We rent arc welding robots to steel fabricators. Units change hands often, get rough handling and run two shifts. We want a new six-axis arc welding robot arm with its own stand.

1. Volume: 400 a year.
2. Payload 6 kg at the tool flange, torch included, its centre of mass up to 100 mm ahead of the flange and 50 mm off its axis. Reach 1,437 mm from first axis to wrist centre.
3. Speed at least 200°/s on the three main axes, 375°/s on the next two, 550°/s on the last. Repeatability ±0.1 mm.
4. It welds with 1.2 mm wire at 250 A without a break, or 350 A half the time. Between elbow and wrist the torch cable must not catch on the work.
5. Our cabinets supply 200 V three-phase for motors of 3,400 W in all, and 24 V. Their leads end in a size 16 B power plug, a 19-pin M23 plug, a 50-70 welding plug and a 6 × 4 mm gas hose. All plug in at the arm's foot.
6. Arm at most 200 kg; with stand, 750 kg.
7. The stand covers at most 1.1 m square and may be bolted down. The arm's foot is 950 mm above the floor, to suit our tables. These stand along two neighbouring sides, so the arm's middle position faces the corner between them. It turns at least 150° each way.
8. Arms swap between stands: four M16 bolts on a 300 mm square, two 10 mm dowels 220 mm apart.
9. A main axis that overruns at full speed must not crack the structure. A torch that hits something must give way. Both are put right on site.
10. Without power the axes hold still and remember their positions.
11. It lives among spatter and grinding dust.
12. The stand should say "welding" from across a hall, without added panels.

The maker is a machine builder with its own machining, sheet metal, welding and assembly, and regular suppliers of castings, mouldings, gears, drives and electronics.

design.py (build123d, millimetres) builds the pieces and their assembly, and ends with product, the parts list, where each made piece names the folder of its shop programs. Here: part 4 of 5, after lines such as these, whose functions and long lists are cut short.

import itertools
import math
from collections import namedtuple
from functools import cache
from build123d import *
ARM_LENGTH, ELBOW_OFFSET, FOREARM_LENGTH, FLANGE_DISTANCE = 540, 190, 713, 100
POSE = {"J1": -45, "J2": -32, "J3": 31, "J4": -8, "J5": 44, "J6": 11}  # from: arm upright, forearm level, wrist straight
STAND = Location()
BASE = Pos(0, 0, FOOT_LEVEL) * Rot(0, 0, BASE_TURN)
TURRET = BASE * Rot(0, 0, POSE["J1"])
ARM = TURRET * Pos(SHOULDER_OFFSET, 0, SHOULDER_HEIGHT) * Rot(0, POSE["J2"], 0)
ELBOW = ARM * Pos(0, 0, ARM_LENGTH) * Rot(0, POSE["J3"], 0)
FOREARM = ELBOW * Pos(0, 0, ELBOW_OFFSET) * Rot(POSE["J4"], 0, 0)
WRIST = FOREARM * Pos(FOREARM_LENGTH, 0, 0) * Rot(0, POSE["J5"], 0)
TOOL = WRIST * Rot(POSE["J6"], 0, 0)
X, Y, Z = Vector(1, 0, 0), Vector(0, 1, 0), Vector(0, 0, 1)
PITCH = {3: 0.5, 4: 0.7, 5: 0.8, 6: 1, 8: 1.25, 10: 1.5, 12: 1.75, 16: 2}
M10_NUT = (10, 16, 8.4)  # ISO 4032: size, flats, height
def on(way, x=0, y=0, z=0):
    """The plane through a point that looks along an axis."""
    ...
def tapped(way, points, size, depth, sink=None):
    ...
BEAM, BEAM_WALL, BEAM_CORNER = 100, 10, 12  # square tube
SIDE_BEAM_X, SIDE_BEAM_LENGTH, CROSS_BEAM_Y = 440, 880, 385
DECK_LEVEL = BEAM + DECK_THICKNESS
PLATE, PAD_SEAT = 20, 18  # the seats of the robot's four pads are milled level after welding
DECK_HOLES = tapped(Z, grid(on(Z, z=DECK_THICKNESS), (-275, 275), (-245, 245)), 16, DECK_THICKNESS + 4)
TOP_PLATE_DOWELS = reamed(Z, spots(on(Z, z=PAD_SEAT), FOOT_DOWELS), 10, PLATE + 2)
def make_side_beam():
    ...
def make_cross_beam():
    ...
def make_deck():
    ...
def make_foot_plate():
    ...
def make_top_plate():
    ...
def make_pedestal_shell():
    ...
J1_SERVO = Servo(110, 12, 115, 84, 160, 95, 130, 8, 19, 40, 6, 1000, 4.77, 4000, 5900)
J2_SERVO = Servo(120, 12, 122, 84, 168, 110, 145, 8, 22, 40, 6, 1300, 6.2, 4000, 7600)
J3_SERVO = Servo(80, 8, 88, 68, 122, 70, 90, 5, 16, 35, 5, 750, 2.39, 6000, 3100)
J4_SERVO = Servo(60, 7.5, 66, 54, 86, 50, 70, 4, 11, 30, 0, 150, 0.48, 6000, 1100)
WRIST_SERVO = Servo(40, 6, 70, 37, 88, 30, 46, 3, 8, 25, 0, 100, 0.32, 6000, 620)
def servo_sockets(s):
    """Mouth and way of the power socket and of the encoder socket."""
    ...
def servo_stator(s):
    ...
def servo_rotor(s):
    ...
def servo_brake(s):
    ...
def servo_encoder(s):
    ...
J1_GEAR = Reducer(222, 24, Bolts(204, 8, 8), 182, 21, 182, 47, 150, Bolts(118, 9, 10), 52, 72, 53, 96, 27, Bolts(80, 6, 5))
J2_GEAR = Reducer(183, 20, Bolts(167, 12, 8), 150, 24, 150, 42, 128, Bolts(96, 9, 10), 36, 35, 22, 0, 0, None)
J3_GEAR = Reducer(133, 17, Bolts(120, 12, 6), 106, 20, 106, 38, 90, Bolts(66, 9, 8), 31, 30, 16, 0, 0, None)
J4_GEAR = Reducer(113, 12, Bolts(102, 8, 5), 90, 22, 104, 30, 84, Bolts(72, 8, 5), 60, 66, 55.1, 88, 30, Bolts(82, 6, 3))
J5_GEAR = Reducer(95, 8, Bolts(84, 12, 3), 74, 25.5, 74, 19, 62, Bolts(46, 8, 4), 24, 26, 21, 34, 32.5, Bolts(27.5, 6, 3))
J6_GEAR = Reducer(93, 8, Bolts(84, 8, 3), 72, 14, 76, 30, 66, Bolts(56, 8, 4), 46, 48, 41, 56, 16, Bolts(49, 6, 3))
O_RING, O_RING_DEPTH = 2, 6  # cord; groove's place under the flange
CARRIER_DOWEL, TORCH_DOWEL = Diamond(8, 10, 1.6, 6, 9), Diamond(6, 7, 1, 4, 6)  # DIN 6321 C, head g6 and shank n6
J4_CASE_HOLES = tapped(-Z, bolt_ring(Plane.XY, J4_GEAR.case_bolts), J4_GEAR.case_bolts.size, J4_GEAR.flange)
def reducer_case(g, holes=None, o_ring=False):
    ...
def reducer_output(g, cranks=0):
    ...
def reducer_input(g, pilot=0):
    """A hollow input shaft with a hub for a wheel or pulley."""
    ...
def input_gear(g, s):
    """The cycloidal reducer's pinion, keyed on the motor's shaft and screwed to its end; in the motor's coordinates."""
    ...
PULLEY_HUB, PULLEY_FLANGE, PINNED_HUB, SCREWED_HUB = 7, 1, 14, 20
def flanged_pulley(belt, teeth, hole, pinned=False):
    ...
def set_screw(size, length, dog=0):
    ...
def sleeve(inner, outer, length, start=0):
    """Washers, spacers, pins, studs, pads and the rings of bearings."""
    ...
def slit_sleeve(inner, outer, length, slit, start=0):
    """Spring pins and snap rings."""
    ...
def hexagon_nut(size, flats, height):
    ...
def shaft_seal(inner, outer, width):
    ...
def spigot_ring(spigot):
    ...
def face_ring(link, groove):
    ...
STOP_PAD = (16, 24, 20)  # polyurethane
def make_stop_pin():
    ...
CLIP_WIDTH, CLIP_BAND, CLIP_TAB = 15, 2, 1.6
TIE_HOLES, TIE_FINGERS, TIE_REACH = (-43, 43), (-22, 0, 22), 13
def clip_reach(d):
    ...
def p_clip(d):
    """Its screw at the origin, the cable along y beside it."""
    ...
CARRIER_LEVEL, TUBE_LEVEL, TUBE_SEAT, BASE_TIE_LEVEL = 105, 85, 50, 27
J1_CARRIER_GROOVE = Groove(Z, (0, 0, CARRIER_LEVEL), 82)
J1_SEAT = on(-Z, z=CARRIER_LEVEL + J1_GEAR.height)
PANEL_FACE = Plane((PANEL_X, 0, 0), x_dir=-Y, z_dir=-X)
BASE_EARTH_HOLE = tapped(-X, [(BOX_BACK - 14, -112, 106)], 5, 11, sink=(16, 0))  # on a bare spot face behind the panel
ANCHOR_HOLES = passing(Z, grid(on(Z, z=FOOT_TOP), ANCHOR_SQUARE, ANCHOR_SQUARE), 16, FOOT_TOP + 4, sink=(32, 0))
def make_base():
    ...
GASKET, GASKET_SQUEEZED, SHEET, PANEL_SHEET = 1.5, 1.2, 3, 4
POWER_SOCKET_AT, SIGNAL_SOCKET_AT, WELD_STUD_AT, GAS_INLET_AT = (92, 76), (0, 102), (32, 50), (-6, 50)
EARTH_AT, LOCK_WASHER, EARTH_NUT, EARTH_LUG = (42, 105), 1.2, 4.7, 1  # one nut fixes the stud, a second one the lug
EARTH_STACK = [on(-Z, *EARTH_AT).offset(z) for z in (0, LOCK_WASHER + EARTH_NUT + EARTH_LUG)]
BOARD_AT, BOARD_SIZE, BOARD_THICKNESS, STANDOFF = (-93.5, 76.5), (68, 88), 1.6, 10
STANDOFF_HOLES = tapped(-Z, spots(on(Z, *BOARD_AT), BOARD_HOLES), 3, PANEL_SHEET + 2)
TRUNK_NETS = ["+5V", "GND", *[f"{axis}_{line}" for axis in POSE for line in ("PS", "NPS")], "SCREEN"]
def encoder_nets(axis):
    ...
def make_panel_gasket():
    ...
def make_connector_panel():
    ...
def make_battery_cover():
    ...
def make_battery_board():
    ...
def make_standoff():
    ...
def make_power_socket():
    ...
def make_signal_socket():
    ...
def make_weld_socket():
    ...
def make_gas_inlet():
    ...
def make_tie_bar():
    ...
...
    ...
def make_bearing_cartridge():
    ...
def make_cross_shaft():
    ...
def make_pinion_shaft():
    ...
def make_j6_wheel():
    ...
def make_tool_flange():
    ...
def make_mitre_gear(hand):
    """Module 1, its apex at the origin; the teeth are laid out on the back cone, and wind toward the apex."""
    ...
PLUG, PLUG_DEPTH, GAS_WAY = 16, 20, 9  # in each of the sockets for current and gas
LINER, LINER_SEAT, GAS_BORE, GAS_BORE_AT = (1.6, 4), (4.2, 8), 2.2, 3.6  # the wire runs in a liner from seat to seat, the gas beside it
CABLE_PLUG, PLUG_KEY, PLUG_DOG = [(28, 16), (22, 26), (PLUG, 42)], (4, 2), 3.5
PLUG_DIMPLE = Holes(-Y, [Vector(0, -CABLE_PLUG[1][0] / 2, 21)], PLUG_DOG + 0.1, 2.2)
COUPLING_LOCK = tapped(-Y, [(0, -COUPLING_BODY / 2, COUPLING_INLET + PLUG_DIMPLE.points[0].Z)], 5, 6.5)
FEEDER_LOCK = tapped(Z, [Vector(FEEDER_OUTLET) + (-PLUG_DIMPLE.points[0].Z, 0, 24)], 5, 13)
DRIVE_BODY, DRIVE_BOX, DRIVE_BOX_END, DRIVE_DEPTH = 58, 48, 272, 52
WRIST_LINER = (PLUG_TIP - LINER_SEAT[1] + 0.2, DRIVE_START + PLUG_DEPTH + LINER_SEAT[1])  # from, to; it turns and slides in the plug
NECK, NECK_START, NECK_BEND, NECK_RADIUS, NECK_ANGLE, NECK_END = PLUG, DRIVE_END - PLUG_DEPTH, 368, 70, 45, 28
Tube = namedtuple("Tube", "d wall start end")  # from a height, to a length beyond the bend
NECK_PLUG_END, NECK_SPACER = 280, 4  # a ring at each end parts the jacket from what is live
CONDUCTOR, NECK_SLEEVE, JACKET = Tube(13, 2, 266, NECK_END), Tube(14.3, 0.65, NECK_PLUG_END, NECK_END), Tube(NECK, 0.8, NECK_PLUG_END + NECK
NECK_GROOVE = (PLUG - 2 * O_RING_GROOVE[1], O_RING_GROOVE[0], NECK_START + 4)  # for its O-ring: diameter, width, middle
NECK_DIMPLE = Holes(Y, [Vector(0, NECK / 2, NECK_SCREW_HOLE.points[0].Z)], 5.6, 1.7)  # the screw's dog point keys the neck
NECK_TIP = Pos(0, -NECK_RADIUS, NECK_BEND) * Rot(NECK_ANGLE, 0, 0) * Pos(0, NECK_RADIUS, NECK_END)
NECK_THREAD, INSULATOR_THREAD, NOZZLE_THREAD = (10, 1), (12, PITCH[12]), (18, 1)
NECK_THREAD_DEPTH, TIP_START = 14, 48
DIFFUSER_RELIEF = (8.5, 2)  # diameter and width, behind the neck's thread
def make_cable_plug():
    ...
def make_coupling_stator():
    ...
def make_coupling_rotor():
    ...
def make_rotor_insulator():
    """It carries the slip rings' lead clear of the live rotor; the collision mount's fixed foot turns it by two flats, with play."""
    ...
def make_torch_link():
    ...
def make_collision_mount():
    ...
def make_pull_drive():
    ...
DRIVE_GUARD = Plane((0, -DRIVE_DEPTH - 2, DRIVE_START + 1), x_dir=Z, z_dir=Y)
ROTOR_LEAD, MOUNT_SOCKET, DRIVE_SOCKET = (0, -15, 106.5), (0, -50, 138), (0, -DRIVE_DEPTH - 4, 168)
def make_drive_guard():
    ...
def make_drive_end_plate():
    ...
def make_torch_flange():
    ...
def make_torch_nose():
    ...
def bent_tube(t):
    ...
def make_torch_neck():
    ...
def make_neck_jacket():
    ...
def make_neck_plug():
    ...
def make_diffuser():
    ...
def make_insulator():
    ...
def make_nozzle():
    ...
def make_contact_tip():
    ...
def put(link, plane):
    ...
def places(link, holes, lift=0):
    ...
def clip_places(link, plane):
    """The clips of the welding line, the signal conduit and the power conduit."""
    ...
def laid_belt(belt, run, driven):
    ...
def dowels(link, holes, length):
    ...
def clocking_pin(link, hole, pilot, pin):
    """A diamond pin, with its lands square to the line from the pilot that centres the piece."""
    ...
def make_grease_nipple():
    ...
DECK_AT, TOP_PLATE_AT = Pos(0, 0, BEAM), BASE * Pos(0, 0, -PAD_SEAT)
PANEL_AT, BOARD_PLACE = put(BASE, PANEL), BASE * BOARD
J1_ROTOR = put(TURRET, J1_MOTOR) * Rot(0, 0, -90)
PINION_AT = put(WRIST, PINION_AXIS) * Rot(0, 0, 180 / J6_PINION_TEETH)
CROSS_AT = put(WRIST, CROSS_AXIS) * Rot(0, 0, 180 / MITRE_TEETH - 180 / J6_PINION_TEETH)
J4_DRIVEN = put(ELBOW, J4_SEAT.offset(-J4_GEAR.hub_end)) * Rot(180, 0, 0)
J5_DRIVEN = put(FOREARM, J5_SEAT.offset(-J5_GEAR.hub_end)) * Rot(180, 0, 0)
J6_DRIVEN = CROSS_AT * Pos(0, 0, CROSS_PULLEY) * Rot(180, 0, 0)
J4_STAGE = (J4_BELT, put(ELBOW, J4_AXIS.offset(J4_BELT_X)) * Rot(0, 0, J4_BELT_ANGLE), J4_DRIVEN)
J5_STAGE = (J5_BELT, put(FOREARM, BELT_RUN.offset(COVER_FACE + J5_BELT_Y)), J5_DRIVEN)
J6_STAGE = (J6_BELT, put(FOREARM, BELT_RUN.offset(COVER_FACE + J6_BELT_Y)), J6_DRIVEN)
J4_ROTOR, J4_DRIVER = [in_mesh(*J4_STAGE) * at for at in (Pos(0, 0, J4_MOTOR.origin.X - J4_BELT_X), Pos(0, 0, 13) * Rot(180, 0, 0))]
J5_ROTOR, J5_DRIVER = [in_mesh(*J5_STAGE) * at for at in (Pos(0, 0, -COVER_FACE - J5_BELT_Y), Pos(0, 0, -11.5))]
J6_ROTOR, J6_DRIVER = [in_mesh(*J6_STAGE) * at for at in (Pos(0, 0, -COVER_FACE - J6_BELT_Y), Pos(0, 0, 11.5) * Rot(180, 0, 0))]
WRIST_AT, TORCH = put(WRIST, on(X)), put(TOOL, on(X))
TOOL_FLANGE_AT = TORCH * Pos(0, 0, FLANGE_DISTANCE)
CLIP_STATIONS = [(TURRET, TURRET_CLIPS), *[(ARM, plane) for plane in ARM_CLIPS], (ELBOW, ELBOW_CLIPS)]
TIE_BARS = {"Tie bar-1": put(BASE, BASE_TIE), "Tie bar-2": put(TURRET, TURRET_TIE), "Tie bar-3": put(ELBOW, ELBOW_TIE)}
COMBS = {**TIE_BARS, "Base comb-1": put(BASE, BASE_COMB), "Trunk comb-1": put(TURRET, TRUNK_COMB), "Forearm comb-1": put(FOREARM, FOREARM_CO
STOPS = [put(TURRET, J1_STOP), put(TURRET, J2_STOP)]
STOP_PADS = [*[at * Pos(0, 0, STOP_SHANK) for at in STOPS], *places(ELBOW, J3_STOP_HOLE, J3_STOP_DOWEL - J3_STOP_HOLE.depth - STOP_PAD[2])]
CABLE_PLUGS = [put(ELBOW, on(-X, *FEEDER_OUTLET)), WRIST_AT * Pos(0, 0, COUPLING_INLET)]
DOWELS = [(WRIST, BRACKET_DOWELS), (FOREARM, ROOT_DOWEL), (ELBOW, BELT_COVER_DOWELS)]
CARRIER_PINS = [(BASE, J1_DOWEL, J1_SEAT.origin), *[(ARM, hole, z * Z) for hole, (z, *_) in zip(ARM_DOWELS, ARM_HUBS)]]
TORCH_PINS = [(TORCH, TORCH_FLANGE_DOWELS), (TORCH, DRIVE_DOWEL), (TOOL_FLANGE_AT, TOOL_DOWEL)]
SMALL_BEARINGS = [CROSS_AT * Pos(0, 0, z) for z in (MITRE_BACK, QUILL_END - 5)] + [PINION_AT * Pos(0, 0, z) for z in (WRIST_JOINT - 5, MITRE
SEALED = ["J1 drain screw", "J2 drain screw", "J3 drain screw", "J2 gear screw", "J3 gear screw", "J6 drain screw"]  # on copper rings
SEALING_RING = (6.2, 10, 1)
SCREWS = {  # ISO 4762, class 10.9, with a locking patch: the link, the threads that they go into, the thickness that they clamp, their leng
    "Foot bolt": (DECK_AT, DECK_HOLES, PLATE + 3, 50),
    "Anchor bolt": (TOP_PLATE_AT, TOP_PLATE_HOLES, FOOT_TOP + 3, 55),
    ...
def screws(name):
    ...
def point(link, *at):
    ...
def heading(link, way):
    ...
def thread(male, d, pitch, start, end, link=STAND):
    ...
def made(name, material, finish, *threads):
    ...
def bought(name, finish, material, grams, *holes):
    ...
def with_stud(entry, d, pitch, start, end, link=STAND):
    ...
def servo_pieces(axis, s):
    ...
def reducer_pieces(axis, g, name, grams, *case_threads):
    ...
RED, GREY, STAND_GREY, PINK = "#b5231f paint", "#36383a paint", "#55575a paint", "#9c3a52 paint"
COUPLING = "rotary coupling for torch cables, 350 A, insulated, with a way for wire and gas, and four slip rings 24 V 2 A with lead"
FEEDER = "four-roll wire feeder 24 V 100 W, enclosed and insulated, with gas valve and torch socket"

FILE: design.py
# ---------------------------------------------------------------- wiring
MOTORS = {  # link, place, servo, its phase wires, rated amps
    "J1": (TURRET, J1_MOTOR, J1_SERVO, "AWG16", 5.7), "J2": (TURRET, J2_MOTOR, J2_SERVO, "AWG16", 7.2), "J3": (ELBOW, J3_MOTOR, J3_SERVO, "AWG18", 4),
    "J4": (ELBOW, J4_MOTOR, J4_SERVO, "AWG22", 1.3), "J5": (FOREARM, J5_MOTOR, WRIST_SERVO, "AWG22", 0.9), "J6": (FOREARM, J6_MOTOR, WRIST_SERVO, "AWG22", 0.9),
}
FLEX = "flex PTFE 600 V"
TORCH_WIRES = [("PULL+", f"AWG22 {FLEX} orange", 1.7), ("PULL-", f"AWG22 {FLEX} brown", 1.7), ("STOP_A", f"AWG24 {FLEX} violet", 0.05), ("STOP_B", f"AWG24 {FLEX} grey", 0.05)]
FEEDER_WIRES = [("FEED+", f"AWG18 {FLEX} red", 4.2), ("FEED-", f"AWG18 {FLEX} blue", 4.2), ("VALVE+", f"AWG24 {FLEX} pink", 0.3), ("VALVE-", f"AWG24 {FLEX} blue", 0.3), *TORCH_WIRES]
WELD_AMPS, WELD_STRANDS, TORCH_STRANDS = 250, 5, 7  # ropes of copper, crimped together at each end; apart, they bear the twist of J1 and J4
TORCH_HOSE = {"kind": "black silicone gas hose round the wire liner", "d": 7}
GAS_HOSE = {"kind": "blue soft PTFE hose 6x4", "d": 6}  # for 200 C: it shares a sleeve with the welding ropes
WELD, SIGNAL, POWER = range(3)  # side by side in the clips
WELD_STATIONS = (0, 1, 3)
CLIP_NAMES = {
    **{(station, WELD): f"Weld line clip-{k + 1}" for k, station in enumerate(WELD_STATIONS)},
    **{(station, lane): f"Conduit clip-{2 * station + lane}" for station in range(len(CLIP_STATIONS)) for lane in (SIGNAL, POWER)},
}
CLIPS = [[name for (at, _), name in CLIP_NAMES.items() if at == station] for station in range(len(CLIP_STATIONS))]


def led(link, *points):
    return [point(link, p) for p in points]


def wire_end(copy, by, link, at, out, **more):
    return {"on": f"{copy}-1", "by": by, "at": point(link, at), "out": heading(link, out), **more}


def hold(link, at, along, **by):
    return {**by, "at": point(link, at), "along": heading(link, along)}


def run(cover, *via):
    return {"via": list(via), "cover": cover}


def motor_ends(socket, round_plug, small_plug):
    ends = {}
    for axis, (link, plane, s, *_) in MOTORS.items():
        part = "encoder" if socket and s.key else "stator"
        at = put(link, J2_ENCODER if (axis, part) == ("J2", "encoder") else plane)
        ends[axis] = wire_end(f"{axis} {part}", round_plug if s.key else small_plug, at, *servo_sockets(s)[socket], row=heading(at, Y), keyed="length and label")
    return ends


def tie(comb, finger, lift, fingers=TIE_FINGERS):
    return hold(COMBS[comb], (fingers[finger], -TIE_REACH, lift), Y, tie=comb)


def trunk_holds(lane):
    d = WELD_LINE if lane == WELD else CONDUIT
    holds = {
        "base": tie("Tie bar-1", (1, 0, 2)[lane], (-10, -9, -9)[lane]),
        "axis": tie("Base comb-1", lane, (-10, 10, 9)[lane], (0, -8, 8)),
        "comb": tie("Trunk comb-1", (1, 0, 2)[lane], (13, -7, -7)[lane]),
    }
    for station, name in enumerate(("turret", "lower", "upper", "elbow")):
        if (station, lane) in CLIP_NAMES:
            holds[name] = hold(clip_places(*CLIP_STATIONS[station])[lane], (clip_reach(d), 0, d / 2 + CLIP_BAND), Y, by=CLIP_NAMES[station, lane])
    return holds


def through_j1(x, y):
    """Up the cable tube and on along the axis, with the slack in a bow above the tube; the trunks are untwisted with J1 in the middle of its travel."""
    return led(BASE, *[Vector(x * bow, y * bow, z).rotate(Axis.Z, POSE["J1"] * share) for z, share, bow in ((100, 0.1, 1), (225, 0.45, 1.2), (335, 0.8, 4.5))])


def power_harness():
    wires, pins = [], itertools.count(1)
    for axis, (*_, size, amps) in MOTORS.items():
        leads = [(f"{axis}_{phase}", size, colour, amps) for phase, colour in zip("UVW", ("red", "white", "black"))]
        leads += [("PE", size, "green-yellow", 0), (f"{axis}_BRAKE+", "AWG24", "yellow", 0.6), (f"{axis}_BRAKE-", "AWG24", "blue", 0.6)]
        wires += [[net, "earths.1" if net == "PE" else f"inlet.{next(pins)}", f"{axis}.{k + 1}", f"{gauge} {FLEX} {colour}", load] for k, (net, gauge, colour, load) in enumerate(leads)]
    wires += [[net, f"inlet.{next(pins)}", f"feeder.{k + 1}", *rest] for k, (net, *rest) in enumerate(FEEDER_WIRES)]
    wires += [["PE", end, "earths.1", "2.5 mm2 flex green-yellow", 0] for end in ("inlet.PE", "earth.1", "casting.1")]
    return {
        "name": "Power", "after": "Panel gasket-1",
        "ends": {
            "inlet": wire_end("Connector panel", "heavy-duty 41", PANEL_AT, (*POWER_SOCKET_AT, PANEL_SHEET - 14), -Z, drawn="Power socket-1", row=heading(PANEL_AT, Y), amps=16),
            "earth": wire_end("Earth nut", "ring M5", PANEL_AT, (*EARTH_AT, -LOCK_WASHER - EARTH_NUT), -Y, row=heading(PANEL_AT, -Z), after="Earth nut-1"),
            "casting": wire_end("Base", "ring M5", BASE, BASE_EARTH_HOLE.points[0], -Z, row=heading(BASE, -X)),
            "earths": hold(BASE, (-192, -80, 30), Y, by="splice"),
            "feeder": wire_end("Wire feeder", "M17 8", ELBOW, FEEDER_SOCKET, Y),
            **motor_ends(0, "M17 7", "Micro-Fit 2x3"),
        },
        "holds": {**trunk_holds(POWER), "tub": tie("Tie bar-2", 1, 7), "top": tie("Tie bar-3", 0, 9), "forearm": tie("Forearm comb-1", 2, -3, FOREARM_FINGERS)},
        "runs": [
            run("ties", "inlet", 265, *led(BASE, (-212, -100, 84), (-203, -92, 120), (-196, -62, 112), (-192, -52, 68), (-160, -36, 44)), "base"),
            ["earth", 205, *led(BASE, (-236, -52, 66), (-226, -80, 28), (-215, -128, 26), (-194, -118, 28)), "earths", 115, *led(BASE, (-180, -48, 30), (-150, -36, 28)), "base"],
            ["casting", 95, *led(BASE, (-190, -120, 62)), "earths"],
            run("sleeve", "base", 195, *led(BASE, (-55, -36, 24), (-8, -36, 12), (10, -8, 16)), "axis", 396, *through_j1(8, 8), "comb"),
            run("sleeve", "comb", 370, *led(TURRET, (24, -28, 488), (28, -62, 440), (30, -62, 310), (33, -88, 262)), "turret"),
            run("sleeve", "comb", 360, *led(TURRET, (22, 30, 484), (22, 54, 440), (22, 46, 290), (22, 62, 248)), "tub"),
            run("sleeve", "tub", 230, *led(TURRET, (10, 143, 272), (-20, 157, 325), (-72, 160, 322)), "J1"),
            run("sleeve", "tub", 245, *led(TURRET, (11, 140, 290), (-8, 118, 370)), "J2"),
            run("conduit 21", "turret", 490, *led(TURRET, (45, -225, 275), (90, -255, 380)), *led(ARM, (-3, -175, 110)), "lower"),
            run("conduit 21", "lower", 116, "upper"),
            run("conduit 21", "upper", 590, *led(ARM, (-8, -160, 400)), *led(ELBOW, (50, -195, 30), (135, -222, 150)), "elbow"),
            run("sleeve", "elbow", 244, *led(ELBOW, (176, -92, 225), (158, -45, 268), (125, 5, 283)), "top"),
            run("sleeve", "top", 345, *led(ELBOW, (0, 65, 265), (-80, 140, 195), (-135, 145, 152)), "feeder"),
            run("sleeve", "top", 485, *led(ELBOW, (0, 65, 255), (-80, 110, 130), (-160, 90, 45), (-145, 60, 3)), "J3"),
            run("sleeve", "top", 460, *led(ELBOW, (35, 60, 255), (40, 110, 110), (58, 114, 28), (108, 98, 22), (128, 92, 60)), "J4"),
            run("sleeve", "top", 495, *led(ELBOW, (15, 14, 278), (-12, 0, 245), (15, -7, 214), (60, -8, 208)), *led(FOREARM, (215, -12, 16), (262, -35, 28)), "forearm"),
            ["forearm", 110, *led(FOREARM, (340, -66, 33), (362, -80, 40)), "J5"],
            ["forearm", 120, *led(FOREARM, (328, -68, 34), (305, -78, 38), (284, -78, 52)), "J6"],
        ],
        "wires": wires,
    }


def signal_harness():
    colours = ("red", "black", "pink", "grey", "blue", "violet", "screen")
    encoders = motor_ends(1, "M12 8", "JST GH 7")
    encoders["J2"].update(exit=heading(TURRET, -X), row=heading(TURRET, Y))
    return {
        "name": "Signal", "after": "Panel gasket-1",
        "ends": {**{f"board {axis}": {"board": "Battery board-1", "ref": axis, "keyed": "label"} for axis in MOTORS}, **encoders},
        "holds": {
            **trunk_holds(SIGNAL), "tub": tie("Tie bar-2", 2, 8), "top": tie("Tie bar-3", 1, 8),
            **{f"forearm {axis}": tie("Forearm comb-1", finger, -3, FOREARM_FINGERS) for finger, axis in enumerate(("J6", "J5"))},
        },
        "runs": [
            *[[f"board {axis}", 205, *led(BASE, (-196, 58, 52 + 4 * k), (-163, 27, 48 + k)), "base"] for k, axis in enumerate(MOTORS)],
            run("braid", "base", 145, *led(BASE, (-72, 22, 22), (-34, 15, 12)), "axis", 404, *through_j1(-8, 8), "comb"),
            run("braid", "comb", 390, *led(TURRET, (-46, -12, 490), (-60, -32, 440), (-8, -46, 320), (0, -88, 262)), "turret"),
            run("braid", "comb", 360, *led(TURRET, (-14, 34, 482), (-4, 62, 440), (0, 44, 290), (0, 60, 250)), "tub"),
            ["tub", 240, *led(TURRET, (-16, 138, 285), (-38, 155, 350), (-78, 145, 365)), "J1"],
            ["tub", 205, *led(TURRET, (4, 140, 275), (50, 140, 316)), "J2"],
            run("conduit 21", "turret", 520, *led(TURRET, (10, -225, 272), (55, -258, 365)), *led(ARM, (-36, -175, 110)), "lower"),
            run("conduit 21", "lower", 116, "upper"),
            run("conduit 21", "upper", 570, *led(ARM, (-42, -160, 400)), *led(ELBOW, (15, -175, 40), (120, -200, 135)), "elbow"),
            run("braid", "elbow", 255, *led(ELBOW, (175, -92, 195), (160, -60, 260), (125, -12, 284)), "top"),
            ["top", 495, *led(ELBOW, (0, 50, 262), (-70, 122, 135), (-150, 115, 50), (-135, 96, 4)), "J3"],
            ["top", 500, *led(ELBOW, (25, 45, 255), (36, 122, 110), (55, 124, 18), (108, 110, 14), (126, 105, 58)), "J4"],
            ["top", 525, *led(ELBOW, (10, -8, 277), (-20, -24, 240), (10, -22, 205), (60, -18, 199)), *led(FOREARM, (215, -19, 6), (262, -39, 14)), "forearm J5"],
            ["top", 540, *led(ELBOW, (0, -18, 274), (-34, -44, 230), (5, -34, 188), (60, -19, 185)), *led(FOREARM, (215, -19, -6), (262, -39, 0)), "forearm J6"],
            ["forearm J5", 130, *led(FOREARM, (340, -68, 26), (364, -84, 44)), "J5"],
            ["forearm J6", 255, *led(FOREARM, (334, -58, -14), (305, -66, -40), (274, -80, -14), (274, -88, 40), (282, -78, 72)), "J6"],
        ],
        "cables": [{
            "kind": "6x0.08 screened robot cable", "from": f"board {axis}", "to": axis,
            "cores": [[net, str(k + 1), str(k + 1), colours[k], 0.08 if k < 2 else 0.01] for k, net in enumerate(encoder_nets(axis))],
        } for axis in MOTORS],
    }


def panel_harness():
    colours = ["red", "black", *6 * ["blue", "violet"], "screen"]
    return {
        "name": "Panel", "after": "Panel gasket-1",
        "ends": {
            "inlet": wire_end("Connector panel", "M23 19", PANEL_AT, (*SIGNAL_SOCKET_AT, PANEL_SHEET - 12), -Z, drawn="Signal socket-1"),
            "board": {"board": "Battery board-1", "ref": "J7"},
        },
        "runs": [["inlet", 210, *led(BASE, (-205, 8, 112), (-190, 50, 126), (-186, 110, 126), (-196, 125, 108)), "board"]],
        "cables": [{
            "kind": "7x2x0.14 screened twisted-pair cable", "d": 5.2, "from": "inlet", "to": "board",
            "cores": [[net, str(k + 1), str(k + 1), colours[k], 0.5 if k < 2 else 0.01] for k, net in enumerate(TRUNK_NETS)],
        }],
    }


def welding_harness():
    return {
        "name": "Welding", "after": "Panel gasket-1",
        "ends": {
            "inlet": wire_end("Weld socket", "screw", PANEL_AT, (*WELD_STUD_AT, PANEL_SHEET - 36), -Z, amps=400, mm2=70),
            "gas inlet": wire_end("Gas inlet", "fitting", PANEL_AT, (*GAS_INLET_AT, PANEL_SHEET - 20), -Z),
            "feeder": wire_end("Wire feeder", "ring M10", put(ELBOW, TERMINAL), (0, LUG_LENGTH, LUG_BARREL / 2), Y, drawn="Weld lug-1", row=heading(ELBOW, -Y)),
            "valve": wire_end("Wire feeder", "fitting", ELBOW, FEEDER_GAS, -X),
        },
        "holds": {**trunk_holds(WELD), "top": tie("Tie bar-3", 2, 12)},
        "runs": [
            run("ties", "inlet", 270, *led(BASE, (-195, -36, 78), (-200, -12, 116), (-206, 14, 80), (-180, 6, 40)), "base"),
            ["gas inlet", 280, *led(BASE, (-212, 30, 40), (-218, 80, 26), (-190, 92, 24), (-184, 46, 24), (-155, 12, 26)), "base"],
            run("sleeve", "base", 155, *led(BASE, (-68, -4, 24), (-26, -9, 14)), "axis", 402, *through_j1(0, -10), "comb"),
            run("sleeve", "comb", 358, *led(TURRET, (-20, -36, 484), (-40, -56, 440), (-42, -62, 310), (-40, -90, 258)), "turret"),
            run("sleeve", "turret", 530, *led(TURRET, (-42, -230, 252), (-20, -285, 325), (10, -245, 400)), *led(ARM, (-80, -170, 115)), "lower"),
            run("sleeve", "lower", 650, *led(ARM, (-80, -152, 300), (-76, -160, 400)), *led(ELBOW, (-5, -160, 45), (110, -185, 100)), "elbow"),
            run("sleeve", "elbow", 275, *led(ELBOW, (176, -98, 145), (150, -88, 210), (125, -42, 272)), "top"),
            run("sleeve", "top", 220, *led(ELBOW, (-10, -28, 292), (-85, -28, 280)), "feeder"),
            ["lower", 1000, *led(TURRET, (-74, -142, 585), (-180, -10, 595), (-310, 35, 660), (-430, 38, 750), (-520, 38, 900), (-470, 38, 1010)), "valve"],
        ],
        "wires": WELD_STRANDS * [["WELD", "inlet.1", "feeder.1", "10 mm2 silicone black", round(WELD_AMPS / WELD_STRANDS)]],
        "cables": [{**GAS_HOSE, "from": "gas inlet", "to": "valve"}],
    }


def torch_harnesses():
    cable = {  # one concentric cable: the liner in the gas hose, copper ropes and four control cores laid round it, a jacket, and a plug crimped on each end
        "name": "Torch cable", "after": "Panel gasket-1",
        "ends": {
            "feeder": wire_end("Wire feeder", "mould", CABLE_PLUGS[0], (0, 0, 0), -Z, drawn="Cable plug-1", amps=350, mm2=70),
            "wrist": wire_end("Coupling stator", "mould", CABLE_PLUGS[1], (0, 0, 0), -Z, drawn="Cable plug-2", amps=350, mm2=70),
        },
        "runs": [run("sleeve", "feeder", 840, *led(FOREARM, (130, 0, 0), (250, 0, 0), (290, 0, 0), (440, 8, 8), (520, 4, 44), (630, 0, 66)), "wrist")],
        "wires": [
            *TORCH_STRANDS * [["WELD", "feeder.1", "wrist.1", "10 mm2 silicone black", round(WELD_AMPS / TORCH_STRANDS)]],
            *[[net, f"feeder.{k + 2}", f"wrist.{k + 2}", *rest] for k, (net, *rest) in enumerate(TORCH_WIRES)],
        ],
        "cables": [{**TORCH_HOSE, "from": "feeder", "to": "wrist"}],
    }
    lead = {  # from the slip rings' turning side
        "name": "Torch lead", "after": "Panel gasket-1",
        "ends": {
            "rotor": wire_end("Rotor insulator", "lead", TORCH, ROTOR_LEAD, -Y, pitch=1.2),
            "mount": wire_end("Collision mount", "M8 3", TORCH, MOUNT_SOCKET, -Y, exit=heading(TORCH, -X), row=heading(TORCH, Z), fitted_in_place=True),
            "drive": wire_end("Pull drive", "M8 4", TORCH, DRIVE_SOCKET, -Y, exit=heading(TORCH, -X), row=heading(TORCH, Z), fitted_in_place=True),
        },
        "holds": {"fork": hold(TORCH, (-25, -58, 108), -X)},
        "runs": [
            run("shrink", "rotor", 62, *led(TORCH, (0, -46, ROTOR_LEAD[2])), "fork"),
            run("shrink", "fork", 50, *led(TORCH, (-42, -62, 123)), "mount"),
            run("shrink", "fork", 88, *led(TORCH, (-50, -66, 138)), "drive"),
        ],
        "wires": [[net, f"rotor.{k + 1}", pin, *rest] for k, (pin, (net, *rest)) in enumerate(zip(("drive.1", "drive.3", "mount.1", "mount.3"), TORCH_WIRES))],
    }
    return [cable, lead]


if __name__ == "__main__":
    side_beam, cross_beam, nipple = make_side_beam(), make_cross_beam(), make_grease_nipple()
    wrist_servo = [part(WRIST_SERVO) for part in (servo_stator, servo_rotor, servo_brake, servo_encoder)]
    wrist_pulley = flanged_pulley(J5_BELT, J5_BELT.driver, WRIST_SERVO.shaft)
    assembly = Compound(children=[
        DECK_AT * make_deck(),  # Deck-1
        *[put(STAND, on(Y, x, 0, BEAM / 2)) * side_beam for x in (-SIDE_BEAM_X, SIDE_BEAM_X)],  # Side beam
        *[put(STAND, on(X, 0, y, BEAM / 2)) * cross_beam for y in (-CROSS_BEAM_Y, CROSS_BEAM_Y)],  # Cross beam
        Pos(0, 0, DECK_LEVEL) * make_foot_plate(),  # Foot plate-1
        Pos(0, 0, DECK_LEVEL + PLATE) * make_pedestal_shell(),  # Pedestal shell-1
        TOP_PLATE_AT * make_top_plate(),  # Top plate-1
        *[p * sleeve(17, 30, 3) for p in places(DECK_AT, DECK_HOLES, PLATE) + places(BASE, ANCHOR_HOLES)],  # Washer
        *[p * sleeve(0, 10, 24) for p in places(TOP_PLATE_AT, TOP_PLATE_DOWELS, -12)],  # Foot dowel
        BASE * make_base(),  # Base-1
        BASE * Pos(0, 0, TUBE_LEVEL) * make_cable_tube(),  # Cable tube-1
        *[put(BASE, on(way, z=TUBE_LEVEL + z)) * make_tube_bush() for way, z in zip((-Z, Z), TUBE_ENDS)],  # Tube bush
        *[clocking_pin(*at, CARRIER_DOWEL) for at in CARRIER_PINS],  # Carrier dowel
        BASE * Pos(0, 0, TUBE_LEVEL + TUBE_GROOVE[2]) * spigot_ring(TUBE_SEAT),  # Tube O-ring-1
        face_ring(BASE, J1_CARRIER_GROOVE),  # J1 carrier O-ring-1
        *[at * make_tie_bar() for at in TIE_BARS.values()],  # Tie bar
        put(TURRET, TRUNK_COMB) * make_trunk_comb(),  # Trunk comb-1
        put(BASE, BASE_COMB) * make_base_comb(),  # Base comb-1
        put(FOREARM, FOREARM_COMB) * make_forearm_comb(),  # Forearm comb-1
        put(BASE, PANEL_FACE) * make_panel_gasket(),  # Panel gasket-1
        PANEL_AT * make_connector_panel(),  # Connector panel-1
        PANEL_AT * Pos(*POWER_SOCKET_AT, PANEL_SHEET) * make_power_socket(),  # Power socket-1
        PANEL_AT * Pos(*SIGNAL_SOCKET_AT, PANEL_SHEET) * make_signal_socket(),  # Signal socket-1
        PANEL_AT * Pos(*WELD_STUD_AT, PANEL_SHEET) * make_weld_socket(),  # Weld socket-1
        PANEL_AT * Pos(*GAS_INLET_AT, PANEL_SHEET) * make_gas_inlet(),  # Gas inlet-1
        put(PANEL_AT, on(-Z, *GAS_INLET_AT)) * hexagon_nut(*M10_NUT),  # Gas inlet nut-1
        *[at * sleeve(5.1, 9.2, LOCK_WASHER) for at in [put(PANEL_AT, p) for p in EARTH_STACK] + places(BASE, BASE_EARTH_HOLE, EARTH_LUG)],  # Earth lock washer
        *[put(PANEL_AT, at.offset(LOCK_WASHER)) * hexagon_nut(5, 8, EARTH_NUT) for at in EARTH_STACK],  # Earth nut
        PANEL_AT * make_battery_cover(),  # Battery cover-1
        *[p * make_standoff() for p in places(PANEL_AT, STANDOFF_HOLES)],  # Standoff
        BOARD_PLACE * make_battery_board(),  # Battery board-1
        put(TURRET, J1_SEAT) * reducer_case(J1_GEAR, o_ring=True),  # J1 reducer case-1
        put(BASE, J1_SEAT) * reducer_output(J1_GEAR, 3),  # J1 reducer output-1
        put(TURRET, J1_SEAT) * reducer_input(J1_GEAR, J1_WHEEL_BORE),  # J1 reducer input-1
        put(TURRET, J1_SEAT.offset(-O_RING_DEPTH)) * spigot_ring(J1_GEAR.spigot),  # J1 O-ring-1
        TURRET * Pos(J1_SEAT.offset(-J1_GEAR.hub_end).origin) * make_j1_wheel(),  # J1 wheel-1
        TURRET * make_turret(),  # Turret-1
        put(TURRET, on(-Z, z=MOTOR_LEVEL)) * shaft_seal(*J1_SEAL),  # J1 seal-1
        face_ring(TURRET, J1_MOTOR_GROOVE),  # J1 motor O-ring-1
        put(TURRET, J1_MOTOR) * servo_stator(J1_SERVO),  # J1 stator-1
        put(TURRET, J1_MOTOR) * servo_brake(J1_SERVO),  # J1 brake-1
        put(TURRET, J1_MOTOR) * servo_encoder(J1_SERVO),  # J1 encoder-1
        J1_ROTOR * servo_rotor(J1_SERVO),  # J1 rotor-1
        J1_ROTOR * Pos(0, 0, -J1_SERVO.stub - 1.5) * make_j1_pinion(),  # J1 pinion-1
        put(J1_ROTOR, on(X, J1_KEYWAY + 5.6, 0, 19.5 - J1_SERVO.stub)) * set_screw(5, 6),  # Pinion set screw-1
        *[at * make_stop_pin() for at in STOPS],  # Stop pin
        *dowels(ELBOW, J3_STOP_HOLE, J3_STOP_DOWEL),  # Stop dowel
        *[at * sleeve(*STOP_PAD) for at in STOP_PADS],  # Stop pad
        *[places(*at)[0] * nipple for at in ((TURRET, J1_NIPPLE), (TURRET, J2_NIPPLE), (ELBOW, J3_NIPPLE), (WRIST, J6_NIPPLE))],  # Grease nipple
        *[places(link, holes, clamped - SEALING_RING[2])[0] * sleeve(*SEALING_RING) for link, holes, clamped, _ in map(SCREWS.get, SEALED)],  # Sealing ring
        *[places(TURRET, hole, 18)[0] * sleeve(0, 10, 30, -30) for hole in (POST_HOLE, FENDER_HOLE)],  # Post stud
        places(TURRET, FENDER_HOLE)[0] * make_loop_fender(),  # Loop fender-1
        places(TURRET, POST_HOLE)[0] * make_liner_post(),  # Liner post-1
        put(TURRET, SIDE_BRACKET) * make_side_bracket(),  # Side bracket-1
        places(put(TURRET, SIDE_BRACKET), LINER_COUPLING_HOLE)[0] * make_liner_coupling(),  # Liner coupling-1
        places(put(TURRET, SIDE_BRACKET), LINER_COUPLING_HOLE, -SHEET - M10_NUT[2])[0] * hexagon_nut(*M10_NUT),  # Liner coupling nut-1
        put(TURRET, SIDE_TAB) * make_side_tab(),  # Side tab-1
        put(TURRET, J2_SEAT) * reducer_case(J2_GEAR, o_ring=True),  # J2 reducer case-1
        put(ARM, on(-Y, y=J2_SEAT.origin.Y)) * reducer_output(J2_GEAR, 3),  # J2 reducer output-1
        put(TURRET, J2_MOTOR) * input_gear(J2_GEAR, J2_SERVO),  # J2 reducer input-1
        put(TURRET, J2_SEAT.offset(-O_RING_DEPTH)) * spigot_ring(J2_GEAR.spigot),  # J2 O-ring-1
        put(TURRET, J2_SEAT.offset(-J2_GEAR.depth - 1 - J2_SEAL[2])) * shaft_seal(*J2_SEAL),  # J2 seal-1
        put(TURRET, J2_MOTOR) * servo_stator(J2_SERVO),  # J2 stator-1
        put(TURRET, J2_MOTOR) * servo_rotor(J2_SERVO),  # J2 rotor-1
        put(TURRET, J2_MOTOR) * servo_brake(J2_SERVO),  # J2 brake-1
        put(TURRET, J2_ENCODER) * servo_encoder(J2_SERVO),  # J2 encoder-1
        ARM * make_lower_arm(),  # Lower arm-1
        put(ARM, on(-Y, y=-HUB_WEB)) * make_j2_clamp_ring(),  # J2 clamp ring-1
        put(ARM, on(-Y, 0, -HUB_WEB, ARM_LENGTH)) * make_j3_clamp_ring(),  # J3 clamp ring-1
        *[face_ring(ARM, groove) for groove in CARRIER_GROOVES],  # Carrier O-ring
        *[put(ARM, on(Y, x, ARM_INNER - 1.5, z)) * make_core_cap() for x, z in CORE_HOLES],  # Core cap
        *[clip_places(*CLIP_STATIONS[station])[WELD] * p_clip(WELD_LINE) for station in WELD_STATIONS],  # Weld line clip
        *[p * p_clip(CONDUIT) for at in CLIP_STATIONS for p in clip_places(*at)[1:]],  # Conduit clip
        put(ELBOW, J3_SEAT) * reducer_case(J3_GEAR, o_ring=True),  # J3 reducer case-1
        put(ARM * Pos(0, 0, ARM_LENGTH), J3_SEAT) * reducer_output(J3_GEAR, 3),  # J3 reducer output-1
        put(ELBOW, J3_MOTOR) * input_gear(J3_GEAR, J3_SERVO),  # J3 reducer input-1
        put(ELBOW, J3_SEAT.offset(-O_RING_DEPTH)) * spigot_ring(J3_GEAR.spigot),  # J3 O-ring-1
        put(ELBOW, J3_SEAT.offset(-J3_GEAR.depth - 1 - J3_SEAL[2])) * shaft_seal(*J3_SEAL),  # J3 seal-1
        put(ELBOW, J3_MOTOR) * servo_stator(J3_SERVO),  # J3 stator-1
        put(ELBOW, J3_MOTOR) * servo_rotor(J3_SERVO),  # J3 rotor-1
        put(ELBOW, J3_MOTOR) * servo_brake(J3_SERVO),  # J3 brake-1
        put(ELBOW, J3_MOTOR) * servo_encoder(J3_SERVO),  # J3 encoder-1
        ELBOW * make_elbow_housing(),  # Elbow housing-1
        put(ELBOW, GUARD) * make_connector_guard(),  # Connector guard-1
        put(ELBOW, CLIP_PLATE) * make_clip_plate(),  # Clip plate-1
        put(ELBOW, FEEDER_PLATE) * make_feeder_plate(),  # Feeder plate-1
        ELBOW * make_feeder(),  # Wire feeder-1
        put(ELBOW, FEEDER_MOTOR) * make_feeder_motor(),  # Feeder motor-1
        put(ELBOW, TERMINAL) * make_weld_lug(),  # Weld lug-1
        put(ELBOW, TERMINAL_STACK[0]) * sleeve(*TERMINAL_WASHER),  # Terminal washer-1
        put(ELBOW, TERMINAL_STACK[1]) * sleeve(*TERMINAL_LOCK_WASHER),  # Terminal lock washer-1
        put(ELBOW, TERMINAL_STACK[2]) * hexagon_nut(*M10_NUT),  # Terminal nut-1
        put(ELBOW, TERMINAL) * make_terminal_cover(),  # Terminal cover-1
        put(ELBOW, J4_PLATE) * make_j4_motor_plate(),  # J4 motor plate-1
        put(ELBOW, J4_MOTOR) * servo_stator(J4_SERVO),  # J4 stator-1
        J4_ROTOR * servo_rotor(J4_SERVO),  # J4 rotor-1
        put(ELBOW, J4_MOTOR) * servo_brake(J4_SERVO),  # J4 brake-1
        put(ELBOW, J4_MOTOR) * servo_encoder(J4_SERVO),  # J4 encoder-1
        put(ELBOW, on(X, CASE_FRONT)) * make_motor_hood(),  # Motor hood-1
        J4_DRIVER * flanged_pulley(J4_BELT, J4_BELT.driver, J4_SERVO.shaft),  # J4 motor pulley-1
        laid_belt(*J4_STAGE),  # J4 belt-1
        J4_DRIVEN * make_j4_pulley(),  # J4 pulley-1
        put(ELBOW, J4_SEAT) * reducer_case(J4_GEAR, J4_CASE_HOLES),  # J4 reducer case-1
        put(FOREARM, on(X, J4_SEAT.origin.X)) * reducer_output(J4_GEAR),  # J4 reducer output-1
        put(ELBOW, J4_SEAT) * reducer_input(J4_GEAR),  # J4 reducer input-1
        put(ELBOW, J4_AXIS.offset(CASE_BACK - BELT_COVER)) * make_belt_cover(),  # Belt cover-1
        put(ELBOW, J4_AXIS.offset(CASE_BACK - J4_BEARING[2])) * make_j4_bearing_ring(J4_BEARING[1], 0.05),  # J4 bearing outer ring-1
        put(FOREARM, on(X, CASE_BACK - J4_BEARING[2])) * make_j4_bearing_ring(J4_TUBE, 0),  # J4 bearing inner ring-1
        put(FOREARM, on(X, J4_FACE + J4_RING_GROOVE[2])) * slit_sleeve(J4_RING_GROOVE[0], 58.4, 1.5, 4, -0.75),  # J4 retaining ring-1
        put(FOREARM, on(X, J4_FACE)) * make_j4_flange(),  # J4 flange-1
        put(FOREARM, on(X, J4_FACE)) * make_j4_shaft(),  # J4 shaft-1
        *[put(FOREARM, on(way, J4_FACE + x)) * make_j4_bush() for way, x in ((-X, J4_SHAFT_BACK), (X, J4_SHAFT_FRONT))],  # J4 bush
        put(FOREARM, on(X)) * make_guide_bush(),  # Guide bush-1
        put(FOREARM, on(X, GUIDE_THROAT - GUIDE_TUBE_LENGTH / 2)) * make_guide_tube(),  # Guide tube-1
        FOREARM * make_forearm(),  # Forearm-1
        FOREARM * make_forearm_cover(),  # Forearm cover-1
        put(FOREARM, on(X, HOOP_X)) * make_cable_hoop(),  # Cable hoop-1

        *[put(FOREARM, foot) * make_hoop_foot() for foot in HOOP_FEET],  # Hoop foot
        *[put(FOREARM, at.offset(-MOTOR_PLATE)) * make_wrist_motor_plate() for at in (J5_MOTOR, J6_MOTOR)],  # Wrist motor plate
        put(FOREARM, J5_MOTOR) * wrist_servo[0],  # J5 stator-1
        J5_ROTOR * wrist_servo[1],  # J5 rotor-1
        put(FOREARM, J5_MOTOR) * wrist_servo[2],  # J5 brake-1
        put(FOREARM, J5_MOTOR) * wrist_servo[3],  # J5 encoder-1
        put(FOREARM, J6_MOTOR) * wrist_servo[0],  # J6 stator-1
        J6_ROTOR * wrist_servo[1],  # J6 rotor-1
        put(FOREARM, J6_MOTOR) * wrist_servo[2],  # J6 brake-1
        put(FOREARM, J6_MOTOR) * wrist_servo[3],  # J6 encoder-1
        *[at * wrist_pulley for at in (J5_DRIVER, J6_DRIVER)],  # Wrist motor pulley
        *[put(at, on(X, s.shaft / 2 + 4.5, 0, PULLEY_HUB / 2)) * set_screw(4, 5) for at, s in ((J4_DRIVER, J4_SERVO), (J5_DRIVER, WRIST_SERVO), (J6_DRIVER, WRIST_SERVO))],  # Pulley set screw
        laid_belt(*J5_STAGE),  # J5 belt-1
        laid_belt(*J6_STAGE),  # J6 belt-1
        J5_DRIVEN * make_j5_pulley(),  # J5 pulley-1
        J5_DRIVEN * Pos(0, 0, J5_PULLEY_WEB) * make_j5_pulley_disc(),  # J5 pulley disc-1
        put(FOREARM, J5_SEAT) * reducer_case(J5_GEAR),  # J5 reducer case-1
        put(WRIST, on(Y, y=J5_SEAT.origin.Y)) * reducer_output(J5_GEAR),  # J5 reducer output-1
        put(FOREARM, J5_SEAT) * reducer_input(J5_GEAR),  # J5 reducer input-1
        WRIST * make_wrist_bracket(),  # Wrist bracket-1
        put(WRIST, on(Y, y=BEVEL_LID_Y)) * make_bevel_lid(),  # Bevel lid-1
        put(WRIST, CROSS_AXIS) * make_quill(),  # Quill-1
        put(WRIST, PINION_AXIS) * make_bearing_cartridge(),  # Bearing cartridge-1
        put(WRIST, on(X, J6_SEAL_X)) * shaft_seal(*J6_SEAL),  # J6 seal-1
        CROSS_AT * make_cross_shaft(),  # Cross shaft-1
        CROSS_AT * Pos(0, 0, QUILL_END) * sleeve(8.1, 10.4, 1.5),  # Shim ring-1
        J6_DRIVEN * flanged_pulley(J6_BELT, J6_BELT.driven, 8, pinned=True),  # J6 pulley-1
        PINION_AT * make_pinion_shaft(),  # Pinion shaft-1
        CROSS_AT * make_mitre_gear(-1),  # Mitre gear-1
        PINION_AT * make_mitre_gear(1),  # Mating mitre gear-1
        *[p * slit_sleeve(1.2, CROSS_PIN, 12, 0.24) for p in places(CROSS_AT, CROSS_SHAFT_HOLES, -10) + places(PINION_AT, PINION_SHAFT_HOLE, -10)],  # Cross pin
        *[at * sleeve(10.65, *SMALL_BEARING[1:]) for at in SMALL_BEARINGS],  # Bearing outer ring
        *[at * sleeve(SMALL_BEARING[0], 10.6, SMALL_BEARING[2]) for at in SMALL_BEARINGS],  # Bearing inner ring
        *[pin for at in DOWELS for pin in dowels(*at, 10)],  # Dowel
        WRIST_AT * make_wrist_housing(),  # Wrist housing-1
        WRIST_AT * make_j6_wheel(),  # J6 wheel-1
        put(WRIST, J6_SEAT) * reducer_case(J6_GEAR),  # J6 reducer case-1
        put(TOOL, J6_SEAT) * reducer_output(J6_GEAR),  # J6 reducer output-1
        put(WRIST, J6_SEAT) * reducer_input(J6_GEAR, J6_WHEEL_BORE),  # J6 reducer input-1
        TOOL_FLANGE_AT * make_tool_flange(),  # Tool flange-1
        WRIST_AT * make_coupling_stator(),  # Coupling stator-1
        TORCH * make_coupling_rotor(),  # Coupling rotor-1
        TORCH * make_rotor_insulator(),  # Rotor insulator-1
        *[at * make_cable_plug() for at in CABLE_PLUGS],  # Cable plug
        *[places(at, PLUG_DIMPLE, 8 - PLUG_DIMPLE.depth)[0] * set_screw(5, 8, dog=PLUG_DOG) for at in CABLE_PLUGS],  # Plug set screw
        TORCH * make_torch_link(),  # Torch link-1
        TORCH * sleeve(*LINER, WRIST_LINER[1] - WRIST_LINER[0], WRIST_LINER[0]),  # Wrist liner-1
        TORCH * make_collision_mount(),  # Collision mount-1
        TORCH * make_torch_flange(),  # Torch flange-1
        *[clocking_pin(*at, Vector(), TORCH_DOWEL) for at in TORCH_PINS],  # Torch dowel
        TORCH * make_pull_drive(),  # Pull drive-1
        put(TORCH, DRIVE_GUARD) * make_drive_guard(),  # Drive guard-1
        TORCH * Pos(0, 0, DRIVE_BOX_END) * make_drive_end_plate(),  # Drive end plate-1
        TORCH * make_torch_nose(),  # Torch nose-1
        TORCH * make_torch_neck(),  # Torch neck-1
        TORCH * make_neck_plug(),  # Neck plug-1
        TORCH * Pos(0, 0, NECK_GROOVE[2]) * spigot_ring(PLUG),  # Neck O-ring-1
        TORCH * bent_tube(NECK_SLEEVE),  # Neck sleeve-1
        TORCH * make_neck_jacket(),  # Neck jacket-1
        *[TORCH * at * sleeve(NECK - 2 * JACKET.wall, NECK, NECK_SPACER) for at in (Pos(0, 0, NECK_PLUG_END), NECK_TIP * Pos(0, 0, -NECK_SPACER))],  # Neck spacer
        TORCH * bent_tube(Tube(LINER[1], (LINER[1] - LINER[0]) / 2, NECK_START - LINER_SEAT[1], NECK_END + TIP_START)),  # Neck liner-1
        places(TORCH, NECK_DIMPLE, 16 - NECK_DIMPLE.depth)[0] * set_screw(8, 16, dog=5.5),  # Neck set screw-1
        places(TORCH, NECK_DIMPLE, 22 - NECK_DIMPLE.depth)[0] * set_screw(8, 6),  # Blanking screw-1
        TORCH * NECK_TIP * make_diffuser(),  # Diffuser-1
        TORCH * NECK_TIP * make_contact_tip(),  # Contact tip-1
        TORCH * NECK_TIP * make_insulator(),  # Insulator-1
        TORCH * NECK_TIP * make_nozzle(),  # Nozzle-1
        *screws("Foot bolt"),  # Foot bolt
        *screws("Anchor bolt"),  # Anchor bolt
        *screws("J1 carrier screw"),  # J1 carrier screw
        *screws("Tube screw"),  # Tube screw
        *screws("Base bar screw"),  # Base bar screw
        *screws("Panel screw"),  # Panel screw
        *screws("Battery cover screw"),  # Battery cover screw
        *screws("Power socket screw"),  # Power socket screw
        *screws("Signal socket screw"),  # Signal socket screw
        *screws("Weld socket screw"),  # Weld socket screw
        *screws("Earth screw"),  # Earth screw
        *screws("Base earth screw"),  # Base earth screw
        *screws("Board screw"),  # Board screw
        *screws("J1 wheel screw"),  # J1 wheel screw
        *screws("J1 case screw"),  # J1 case screw
        *screws("J1 motor screw"),  # J1 motor screw
        *screws("J2 case screw"),  # J2 case screw
        *screws("J2 motor screw"),  # J2 motor screw
        *screws("J2 gear screw"),  # J2 gear screw
        *screws("J1 drain screw"),  # J1 drain screw
        *screws("J2 drain screw"),  # J2 drain screw
        *screws("Side bracket screw"),  # Side bracket screw
        *screws("Side tab screw"),  # Side tab screw
        *screws("Turret clip screw"),  # Turret clip screw
        *screws("J2 carrier screw"),  # J2 carrier screw
        *screws("J3 carrier screw"),  # J3 carrier screw
        *screws("Lower clip screw"),  # Lower clip screw
        *screws("Upper clip screw"),  # Upper clip screw
        *screws("J3 case screw"),  # J3 case screw
        *screws("J3 motor screw"),  # J3 motor screw
        *screws("J3 gear screw"),  # J3 gear screw
        *screws("J3 drain screw"),  # J3 drain screw
        *screws("J4 case screw"),  # J4 case screw
        *screws("J4 motor screw"),  # J4 motor screw
        *screws("J4 plate screw"),  # J4 plate screw
        *screws("Hood screw"),  # Hood screw
        *screws("Belt cover screw"),  # Belt cover screw
        *screws("Clip plate screw"),  # Clip plate screw
        *screws("Elbow clip screw"),  # Elbow clip screw
        *screws("Feeder plate screw"),  # Feeder plate screw
        *screws("Feeder screw"),  # Feeder screw
        *screws("Feeder motor screw"),  # Feeder motor screw
        *screws("Terminal cover screw"),  # Terminal cover screw
        *screws("Guard screw"),  # Guard screw
        *screws("Turret bar screw"),  # Turret bar screw
        *screws("Trunk comb screw"),  # Trunk comb screw
        *screws("Base comb screw"),  # Base comb screw
        *screws("Elbow bar screw"),  # Elbow bar screw
        *screws("J4 pulley screw"),  # J4 pulley screw
        *screws("J4 flange screw"),  # J4 flange screw
        *screws("Root screw"),  # Root screw
        *screws("J5 case screw"),  # J5 case screw
        *screws("J5 motor screw"),  # J5 motor screw
        *screws("J6 motor screw"),  # J6 motor screw
        *screws("Motor plate screw"),  # Motor plate screw
        *screws("Forearm bar screw"),  # Forearm bar screw
        *screws("Cover screw"),  # Cover screw
        *screws("Hoop screw"),  # Hoop screw
        *screws("J5 pulley screw"),  # J5 pulley screw
        *screws("Wrist bracket screw"),  # Wrist bracket screw
        *screws("Wrist housing screw"),  # Wrist housing screw
        *screws("Lid screw"),  # Lid screw
        *screws("J6 drain screw"),  # J6 drain screw
        *screws("J6 case screw"),  # J6 case screw
        *screws("Coupling screw"),  # Coupling screw
        *screws("J6 wheel screw"),  # J6 wheel screw
        *screws("Tool flange screw"),  # Tool flange screw
        *screws("Mount screw"),  # Mount screw
        *screws("Torch flange screw"),  # Torch flange screw
        *screws("Drive screw"),  # Drive screw
        *screws("Nose screw"),  # Nose screw
        *screws("Drive guard screw"),  # Drive guard screw
        *screws("Left cheek screw"),  # Left cheek screw
        *screws("Right cheek screw"),  # Right cheek screw
        *screws("End plate screw"),  # End plate screw
    ])

    pieces = {
        **made("Deck", "mild steel S235", STAND_GREY),
        **made("Side beam", "mild steel S235", STAND_GREY),
        **made("Cross beam", "mild steel S235", STAND_GREY),
        **made("Foot plate", "mild steel S235", GREY),
        **made("Pedestal shell", "cast steel", GREY),
        **made("Top plate", "mild steel S235", GREY),
        **made("Base", "ductile iron", GREY),
        **made("Cable tube", "steel C45", "bright steel"),
        **made("Tube bush", "acetal (POM)", "white plastic"),
        **made("Tie bar", "mild steel S235", "zinc steel"),
        **made("Trunk comb", "mild steel S235", "zinc steel"),
        **made("Base comb", "mild steel S235", "zinc steel"),
        **made("Forearm comb", "mild steel S235", "zinc steel"),
        **made("Panel gasket", "rubber NBR", "black rubber"),
        **made("Connector panel", "mild steel S235", "zinc steel"),
        **made("Battery cover", "mild steel S235", "zinc steel"),
        **made("Battery board", "FR4", "green plastic"),
        **made("J1 wheel", "case-hardening steel 16MnCr5", "bright steel"),
        **made("J1 pinion", "case-hardening steel 16MnCr5", "bright steel"),
        **made("Turret", "ductile iron", GREY),
        **made("Stop pin", "alloy steel 42CrMo4", "blackened steel"),
        **made("Liner post", "aluminium 6061-T6", "#26262a paint"),
        **made("Side bracket", "mild steel S235", GREY),
        **made("Side tab", "mild steel S235", GREY),
        **made("Loop fender", "acetal (POM)", "black plastic"),
        **made("Lower arm", "aluminium A356", RED),
        **made("J2 clamp ring", "structural steel S355", "zinc steel"),
        **made("J3 clamp ring", "structural steel S355", "zinc steel"),
        **made("Elbow housing", "aluminium A356", RED),
        **made("Connector guard", "structural steel S355", GREY),
        **made("Clip plate", "mild steel S235", GREY),
        **made("Feeder plate", "structural steel S355", RED),
        **made("J4 motor plate", "mild steel S235", "zinc steel"),
        **made("Motor hood", "PC-ABS V0", "#b5231f plastic"),
        **made("J4 pulley", "aluminium 6061-T6", "aluminium"),
        **made("Belt cover", "aluminium 6061-T6", RED),
        **made("J4 flange", "aluminium 6061-T6", RED),
        **made("J4 shaft", "steel C45", "bright steel"),
        **made("J4 bush", "acetal (POM)", "white plastic"),
        **made("Guide bush", "aluminium 6061-T6", "black anodised aluminium"),
        **made("Guide tube", "aluminium 6061-T6", "black anodised aluminium"),
        **made("Forearm", "aluminium A356", RED),
        **made("Forearm cover", "aluminium A356", RED),
        **made("Cable hoop", "structural steel S355", "#ddd3b8 paint"),
        **made("Hoop foot", "structural steel S355", "#ddd3b8 paint"),
        **made("Wrist motor plate", "mild steel S235", "zinc steel"),
        **made("J5 pulley", "aluminium 6061-T6", "aluminium"),
        **made("J5 pulley disc", "aluminium 5052-H32", "aluminium"),
        **made("Wrist bracket", "aluminium A356", RED),
        **made("Bevel lid", "aluminium 5052-H32", RED),
        **made("Quill", "steel C45", "bright steel"),
        **made("Bearing cartridge", "steel C45", "bright steel"),
        **made("Cross shaft", "steel C45", "bright steel"),
        **made("Pinion shaft", "case-hardening steel 16MnCr5", "bright steel"),
        **made("Wrist housing", "aluminium 6061-T6", RED),
        **made("J6 wheel", "case-hardening steel 16MnCr5", "bright steel"),
        **made("Tool flange", "steel C45", "blackened steel"),
        **made("Torch flange", "aluminium 6061-T6", PINK),
        **made("Drive guard", "aluminium 5052-H32", PINK),
        **made("Drive end plate", "aluminium 5052-H32", "#d2502e paint"),
        **made("Torch nose", "phenolic laminate", PINK),
        **made("Torch neck", "copper", "copper", thread(False, *NECK_THREAD, 0, -NECK_THREAD_DEPTH, NECK_TIP)),
        **made("Neck plug", "brass C360", "brass"),
        **made("Diffuser", "brass C360", "brass", thread(True, *NECK_THREAD, -DIFFUSER_RELIEF[1], -12), thread(True, *INSULATOR_THREAD, 7, 31)),
        **made("Nozzle", "copper", "nickel", thread(False, *NOZZLE_THREAD, 32, 44)),
        **servo_pieces("J1", J1_SERVO), **servo_pieces("J2", J2_SERVO), **servo_pieces("J3", J3_SERVO),
        **servo_pieces("J4", J4_SERVO), **servo_pieces("J5", WRIST_SERVO), **servo_pieces("J6", WRIST_SERVO),
        **reducer_pieces("J1", J1_GEAR, "cycloidal reducer, two-stage, hollow, size 50, 32.54 to 1, 490 N m, with angular contact bearings", (9500, 4400, 900)),
        **reducer_pieces("J2", J2_GEAR, "cycloidal reducer, two-stage, size 60, 102.17 to 1, 600 N m, with angular contact bearings and input gear", (5700, 3200, 240)),
        **reducer_pieces("J3", J3_GEAR, "cycloidal reducer, two-stage, size 25, 107.66 to 1, 245 N m, with angular contact bearings and input gear", (2450, 1350, 190)),
        **reducer_pieces("J4", J4_GEAR, "strain wave reducer, large-bore unit 32, 50 to 1, 43 N m, bore 55.1, with crossed roller bearing", (1350, 520, 380), J4_CASE_HOLES),
        **reducer_pieces("J5", J5_GEAR, "strain wave reducer, hollow unit 20, 50 to 1, 25 N m, bore 21, with crossed roller bearing", (938, 276, 80)),
        **reducer_pieces("J6", J6_GEAR, "strain wave reducer, large-bore unit 25, 30 to 1, 15 N m, bore 41, with crossed roller bearing", (620, 340, 160)),
        **{f"{where} O-ring": bought(f"O-ring {size} x {O_RING} NBR", "black rubber", "rubber NBR", round(size / 80, 1)) for where, size in [
            ("J1", 178), ("J2", 146), ("J3", 102), ("J1 motor", 99), ("J1 carrier", 80), ("Tube", 46), ("Carrier", 45), ("Neck", 12)]},
        "Sealing ring": bought("flat sealing ring DIN 7603 6 x 10 x 1, copper, for M6", "copper", "copper", 0.4),
        **{f"{axis} seal": bought("rotary shaft seal {} x {} x {}, type A, nbr".format(*size), "black rubber", "rubber NBR", size[0] * 0.6) for axis, size in [
            ("J1", J1_SEAL), ("J2", J2_SEAL), ("J3", J3_SEAL), ("J6", J6_SEAL)]},
        **{f"{axis} belt": {**bought(f"{axis} timing belt HTD {b.pitch}M, {b.width} wide, endless, {b.length} long", "black rubber", "rubber", 14), "flexible": True} for axis, b in (("J4", J4_BELT), ("J5", J5_BELT), ("J6", J6_BELT))},
        "J4 motor pulley": bought("timing pulley HTD 5M, 36 teeth, 9 mm belt, bore 11", "aluminium", "aluminium", 80, tapped(X, [(10, 0, PULLEY_HUB / 2)], 4, 4.5)),
        "Wrist motor pulley": bought("timing pulley HTD 3M, 30 teeth, 6 mm belt, bore 8", "aluminium", "aluminium", 19, tapped(X, [(10, 0, PULLEY_HUB / 2)], 4, 6)),
        "J6 pulley": bought("timing pulley HTD 3M, 24 teeth, 6 mm belt, bore 8, pin hole 2", "aluminium", "aluminium", 11),
        **{name: bought(f"spiral mitre gear module 1, 20 teeth, {hand} hand, hardened and lapped, bore 8, pin hole 2", "blackened steel", "alloy steel", 13) for name, hand in [
            ("Mitre gear", "left"), ("Mating mitre gear", "right")]},
        "J4 bearing outer ring": bought("thin section bearing 55 x 68 x 7, radial, sealed, 2.9 kN", "ground steel", "bearing steel", 30),
        "J4 bearing inner ring": bought("thin section bearing 55 x 68 x 7, radial, sealed, 2.9 kN", "ground steel", "bearing steel", 21),
        "J4 retaining ring": {**bought("snap ring for a shaft of 55, 1.5 thick, groove 53.8", "blackened steel", "spring steel", 4), "flexible": True},
        "Bearing outer ring": {"bought": "BEARING 688"},
        "Bearing inner ring": {"bought": "BEARING 688"},
        "Shim ring": bought("spacer ring 8 x 10.4 x 1.5", "bright steel", "steel", 0.4),
        "Stop pad": bought("buffer sleeve 16 x 24 x 20, polyurethane 90 Shore A", "black rubber", "TPU", 6),
        "Stop dowel": {"bought": f"ISO2338 16x{J3_STOP_DOWEL}"},
        "Core cap": bought("barbed blanking cap for a hole of 52, wall to 6.4", "black plastic", "LDPE", 7),
        "Grease nipple": with_stud(bought("grease nipple DIN 71412 A M6", "brass", "brass", 3), 6, 1, 0, -5),
        "Conduit clip": bought(f"P-clip {CONDUIT} mm, band 15 wide, rubber-lined steel, for M6", "black rubber", "steel", 18),
        "Weld line clip": bought(f"P-clip {WELD_LINE} mm, band 15 wide, rubber-lined steel, for M6", "black rubber", "steel", 11),
        "Standoff": with_stud(bought("hexagon standoff M3 x 10, male and female", "brass", "brass", 2, tapped(Z, [(0, 0, STANDOFF)], 3, 6)), 3, 0.5, 0, -4),
        "Power socket": bought("heavy-duty panel socket size 16 B, 40 pins and leading earth, 500 V 16 A", "grey paint", "aluminium", 180),
        "Signal socket": bought("M23 panel socket, 19 pins, 63 V 7 A", "nickel", "brass", 60),
        "Weld socket": bought("welding panel socket 50-70, insulated, 400 A, with screw terminal", "black plastic", "brass", 130),
        "Gas inlet": with_stud(bought("bulkhead hose fitting M10 for 6 x 4 hose", "brass", "brass", 20), 10, 1.5, 0, -14),
        "Liner coupling": with_stud(bought("bulkhead quick coupling M10 for a wire drum's liner", "blackened steel", "steel", 55), 10, 1.5, 0, -14),
        **{name: {"bought": "ISO4032 M10"} for name in ("Gas inlet nut", "Liner coupling nut", "Terminal nut")},
        "Weld lug": bought("crimp lug DIN 46234 10-50, tinned copper", "tin", "copper", 20),
        "Terminal washer": {"bought": "ISO7089 M10"},
        "Terminal lock washer": bought("spring lock washer M10, DIN 127 B, 10.2 x 18.1 x 2.2", "zinc steel", "steel", 2.5),
        "Terminal cover": bought("insulating cover for an M10 stud terminal, finger-safe, 150 C", "black plastic", "PBT-GF30", 22),
        "Earth nut": {"bought": "ISO4032 M5"},
        "Earth lock washer": bought("spring lock washer M5, DIN 127 B, 5.1 x 9.2 x 1.2", "zinc steel", "steel", 0.4),
        "Wire feeder": with_stud(
            bought(FEEDER, "#77797c paint", "aluminium", 2600, FEEDER_HOLES, FEEDER_MOTOR_HOLES, TERMINAL_COVER_HOLES, FEEDER_LOCK), 10, PITCH[10], 0, TERMINAL_STUD, TERMINAL.location),
        "Feeder motor": bought(FEEDER, "zinc steel", "steel", 1100),
        "Coupling stator": bought(COUPLING, "black plastic", "brass", 190, COUPLING_LOCK),
        "Coupling rotor": bought(COUPLING, "brass", "brass", 88),
        "Rotor insulator": bought(COUPLING, "black plastic", "PBT-GF30", 9),
        "Cable plug": bought("torch cable plug 350 A, insulated and keyed, with a way for wire and gas, four control contacts and a crimp sleeve", "black plastic", "brass", 70),
        "Torch link": bought("flexible torch connector 350 A, copper braid round a gas hose, insulated, with two plugs of 16", "black rubber", "copper", 62),
        "Neck sleeve": {**bought("insulating sleeving 13 x 0.65, glass braid and silicone, 250 C, 2.5 kV, cut to length", "white plastic", "silicone", 7), "flexible": True},
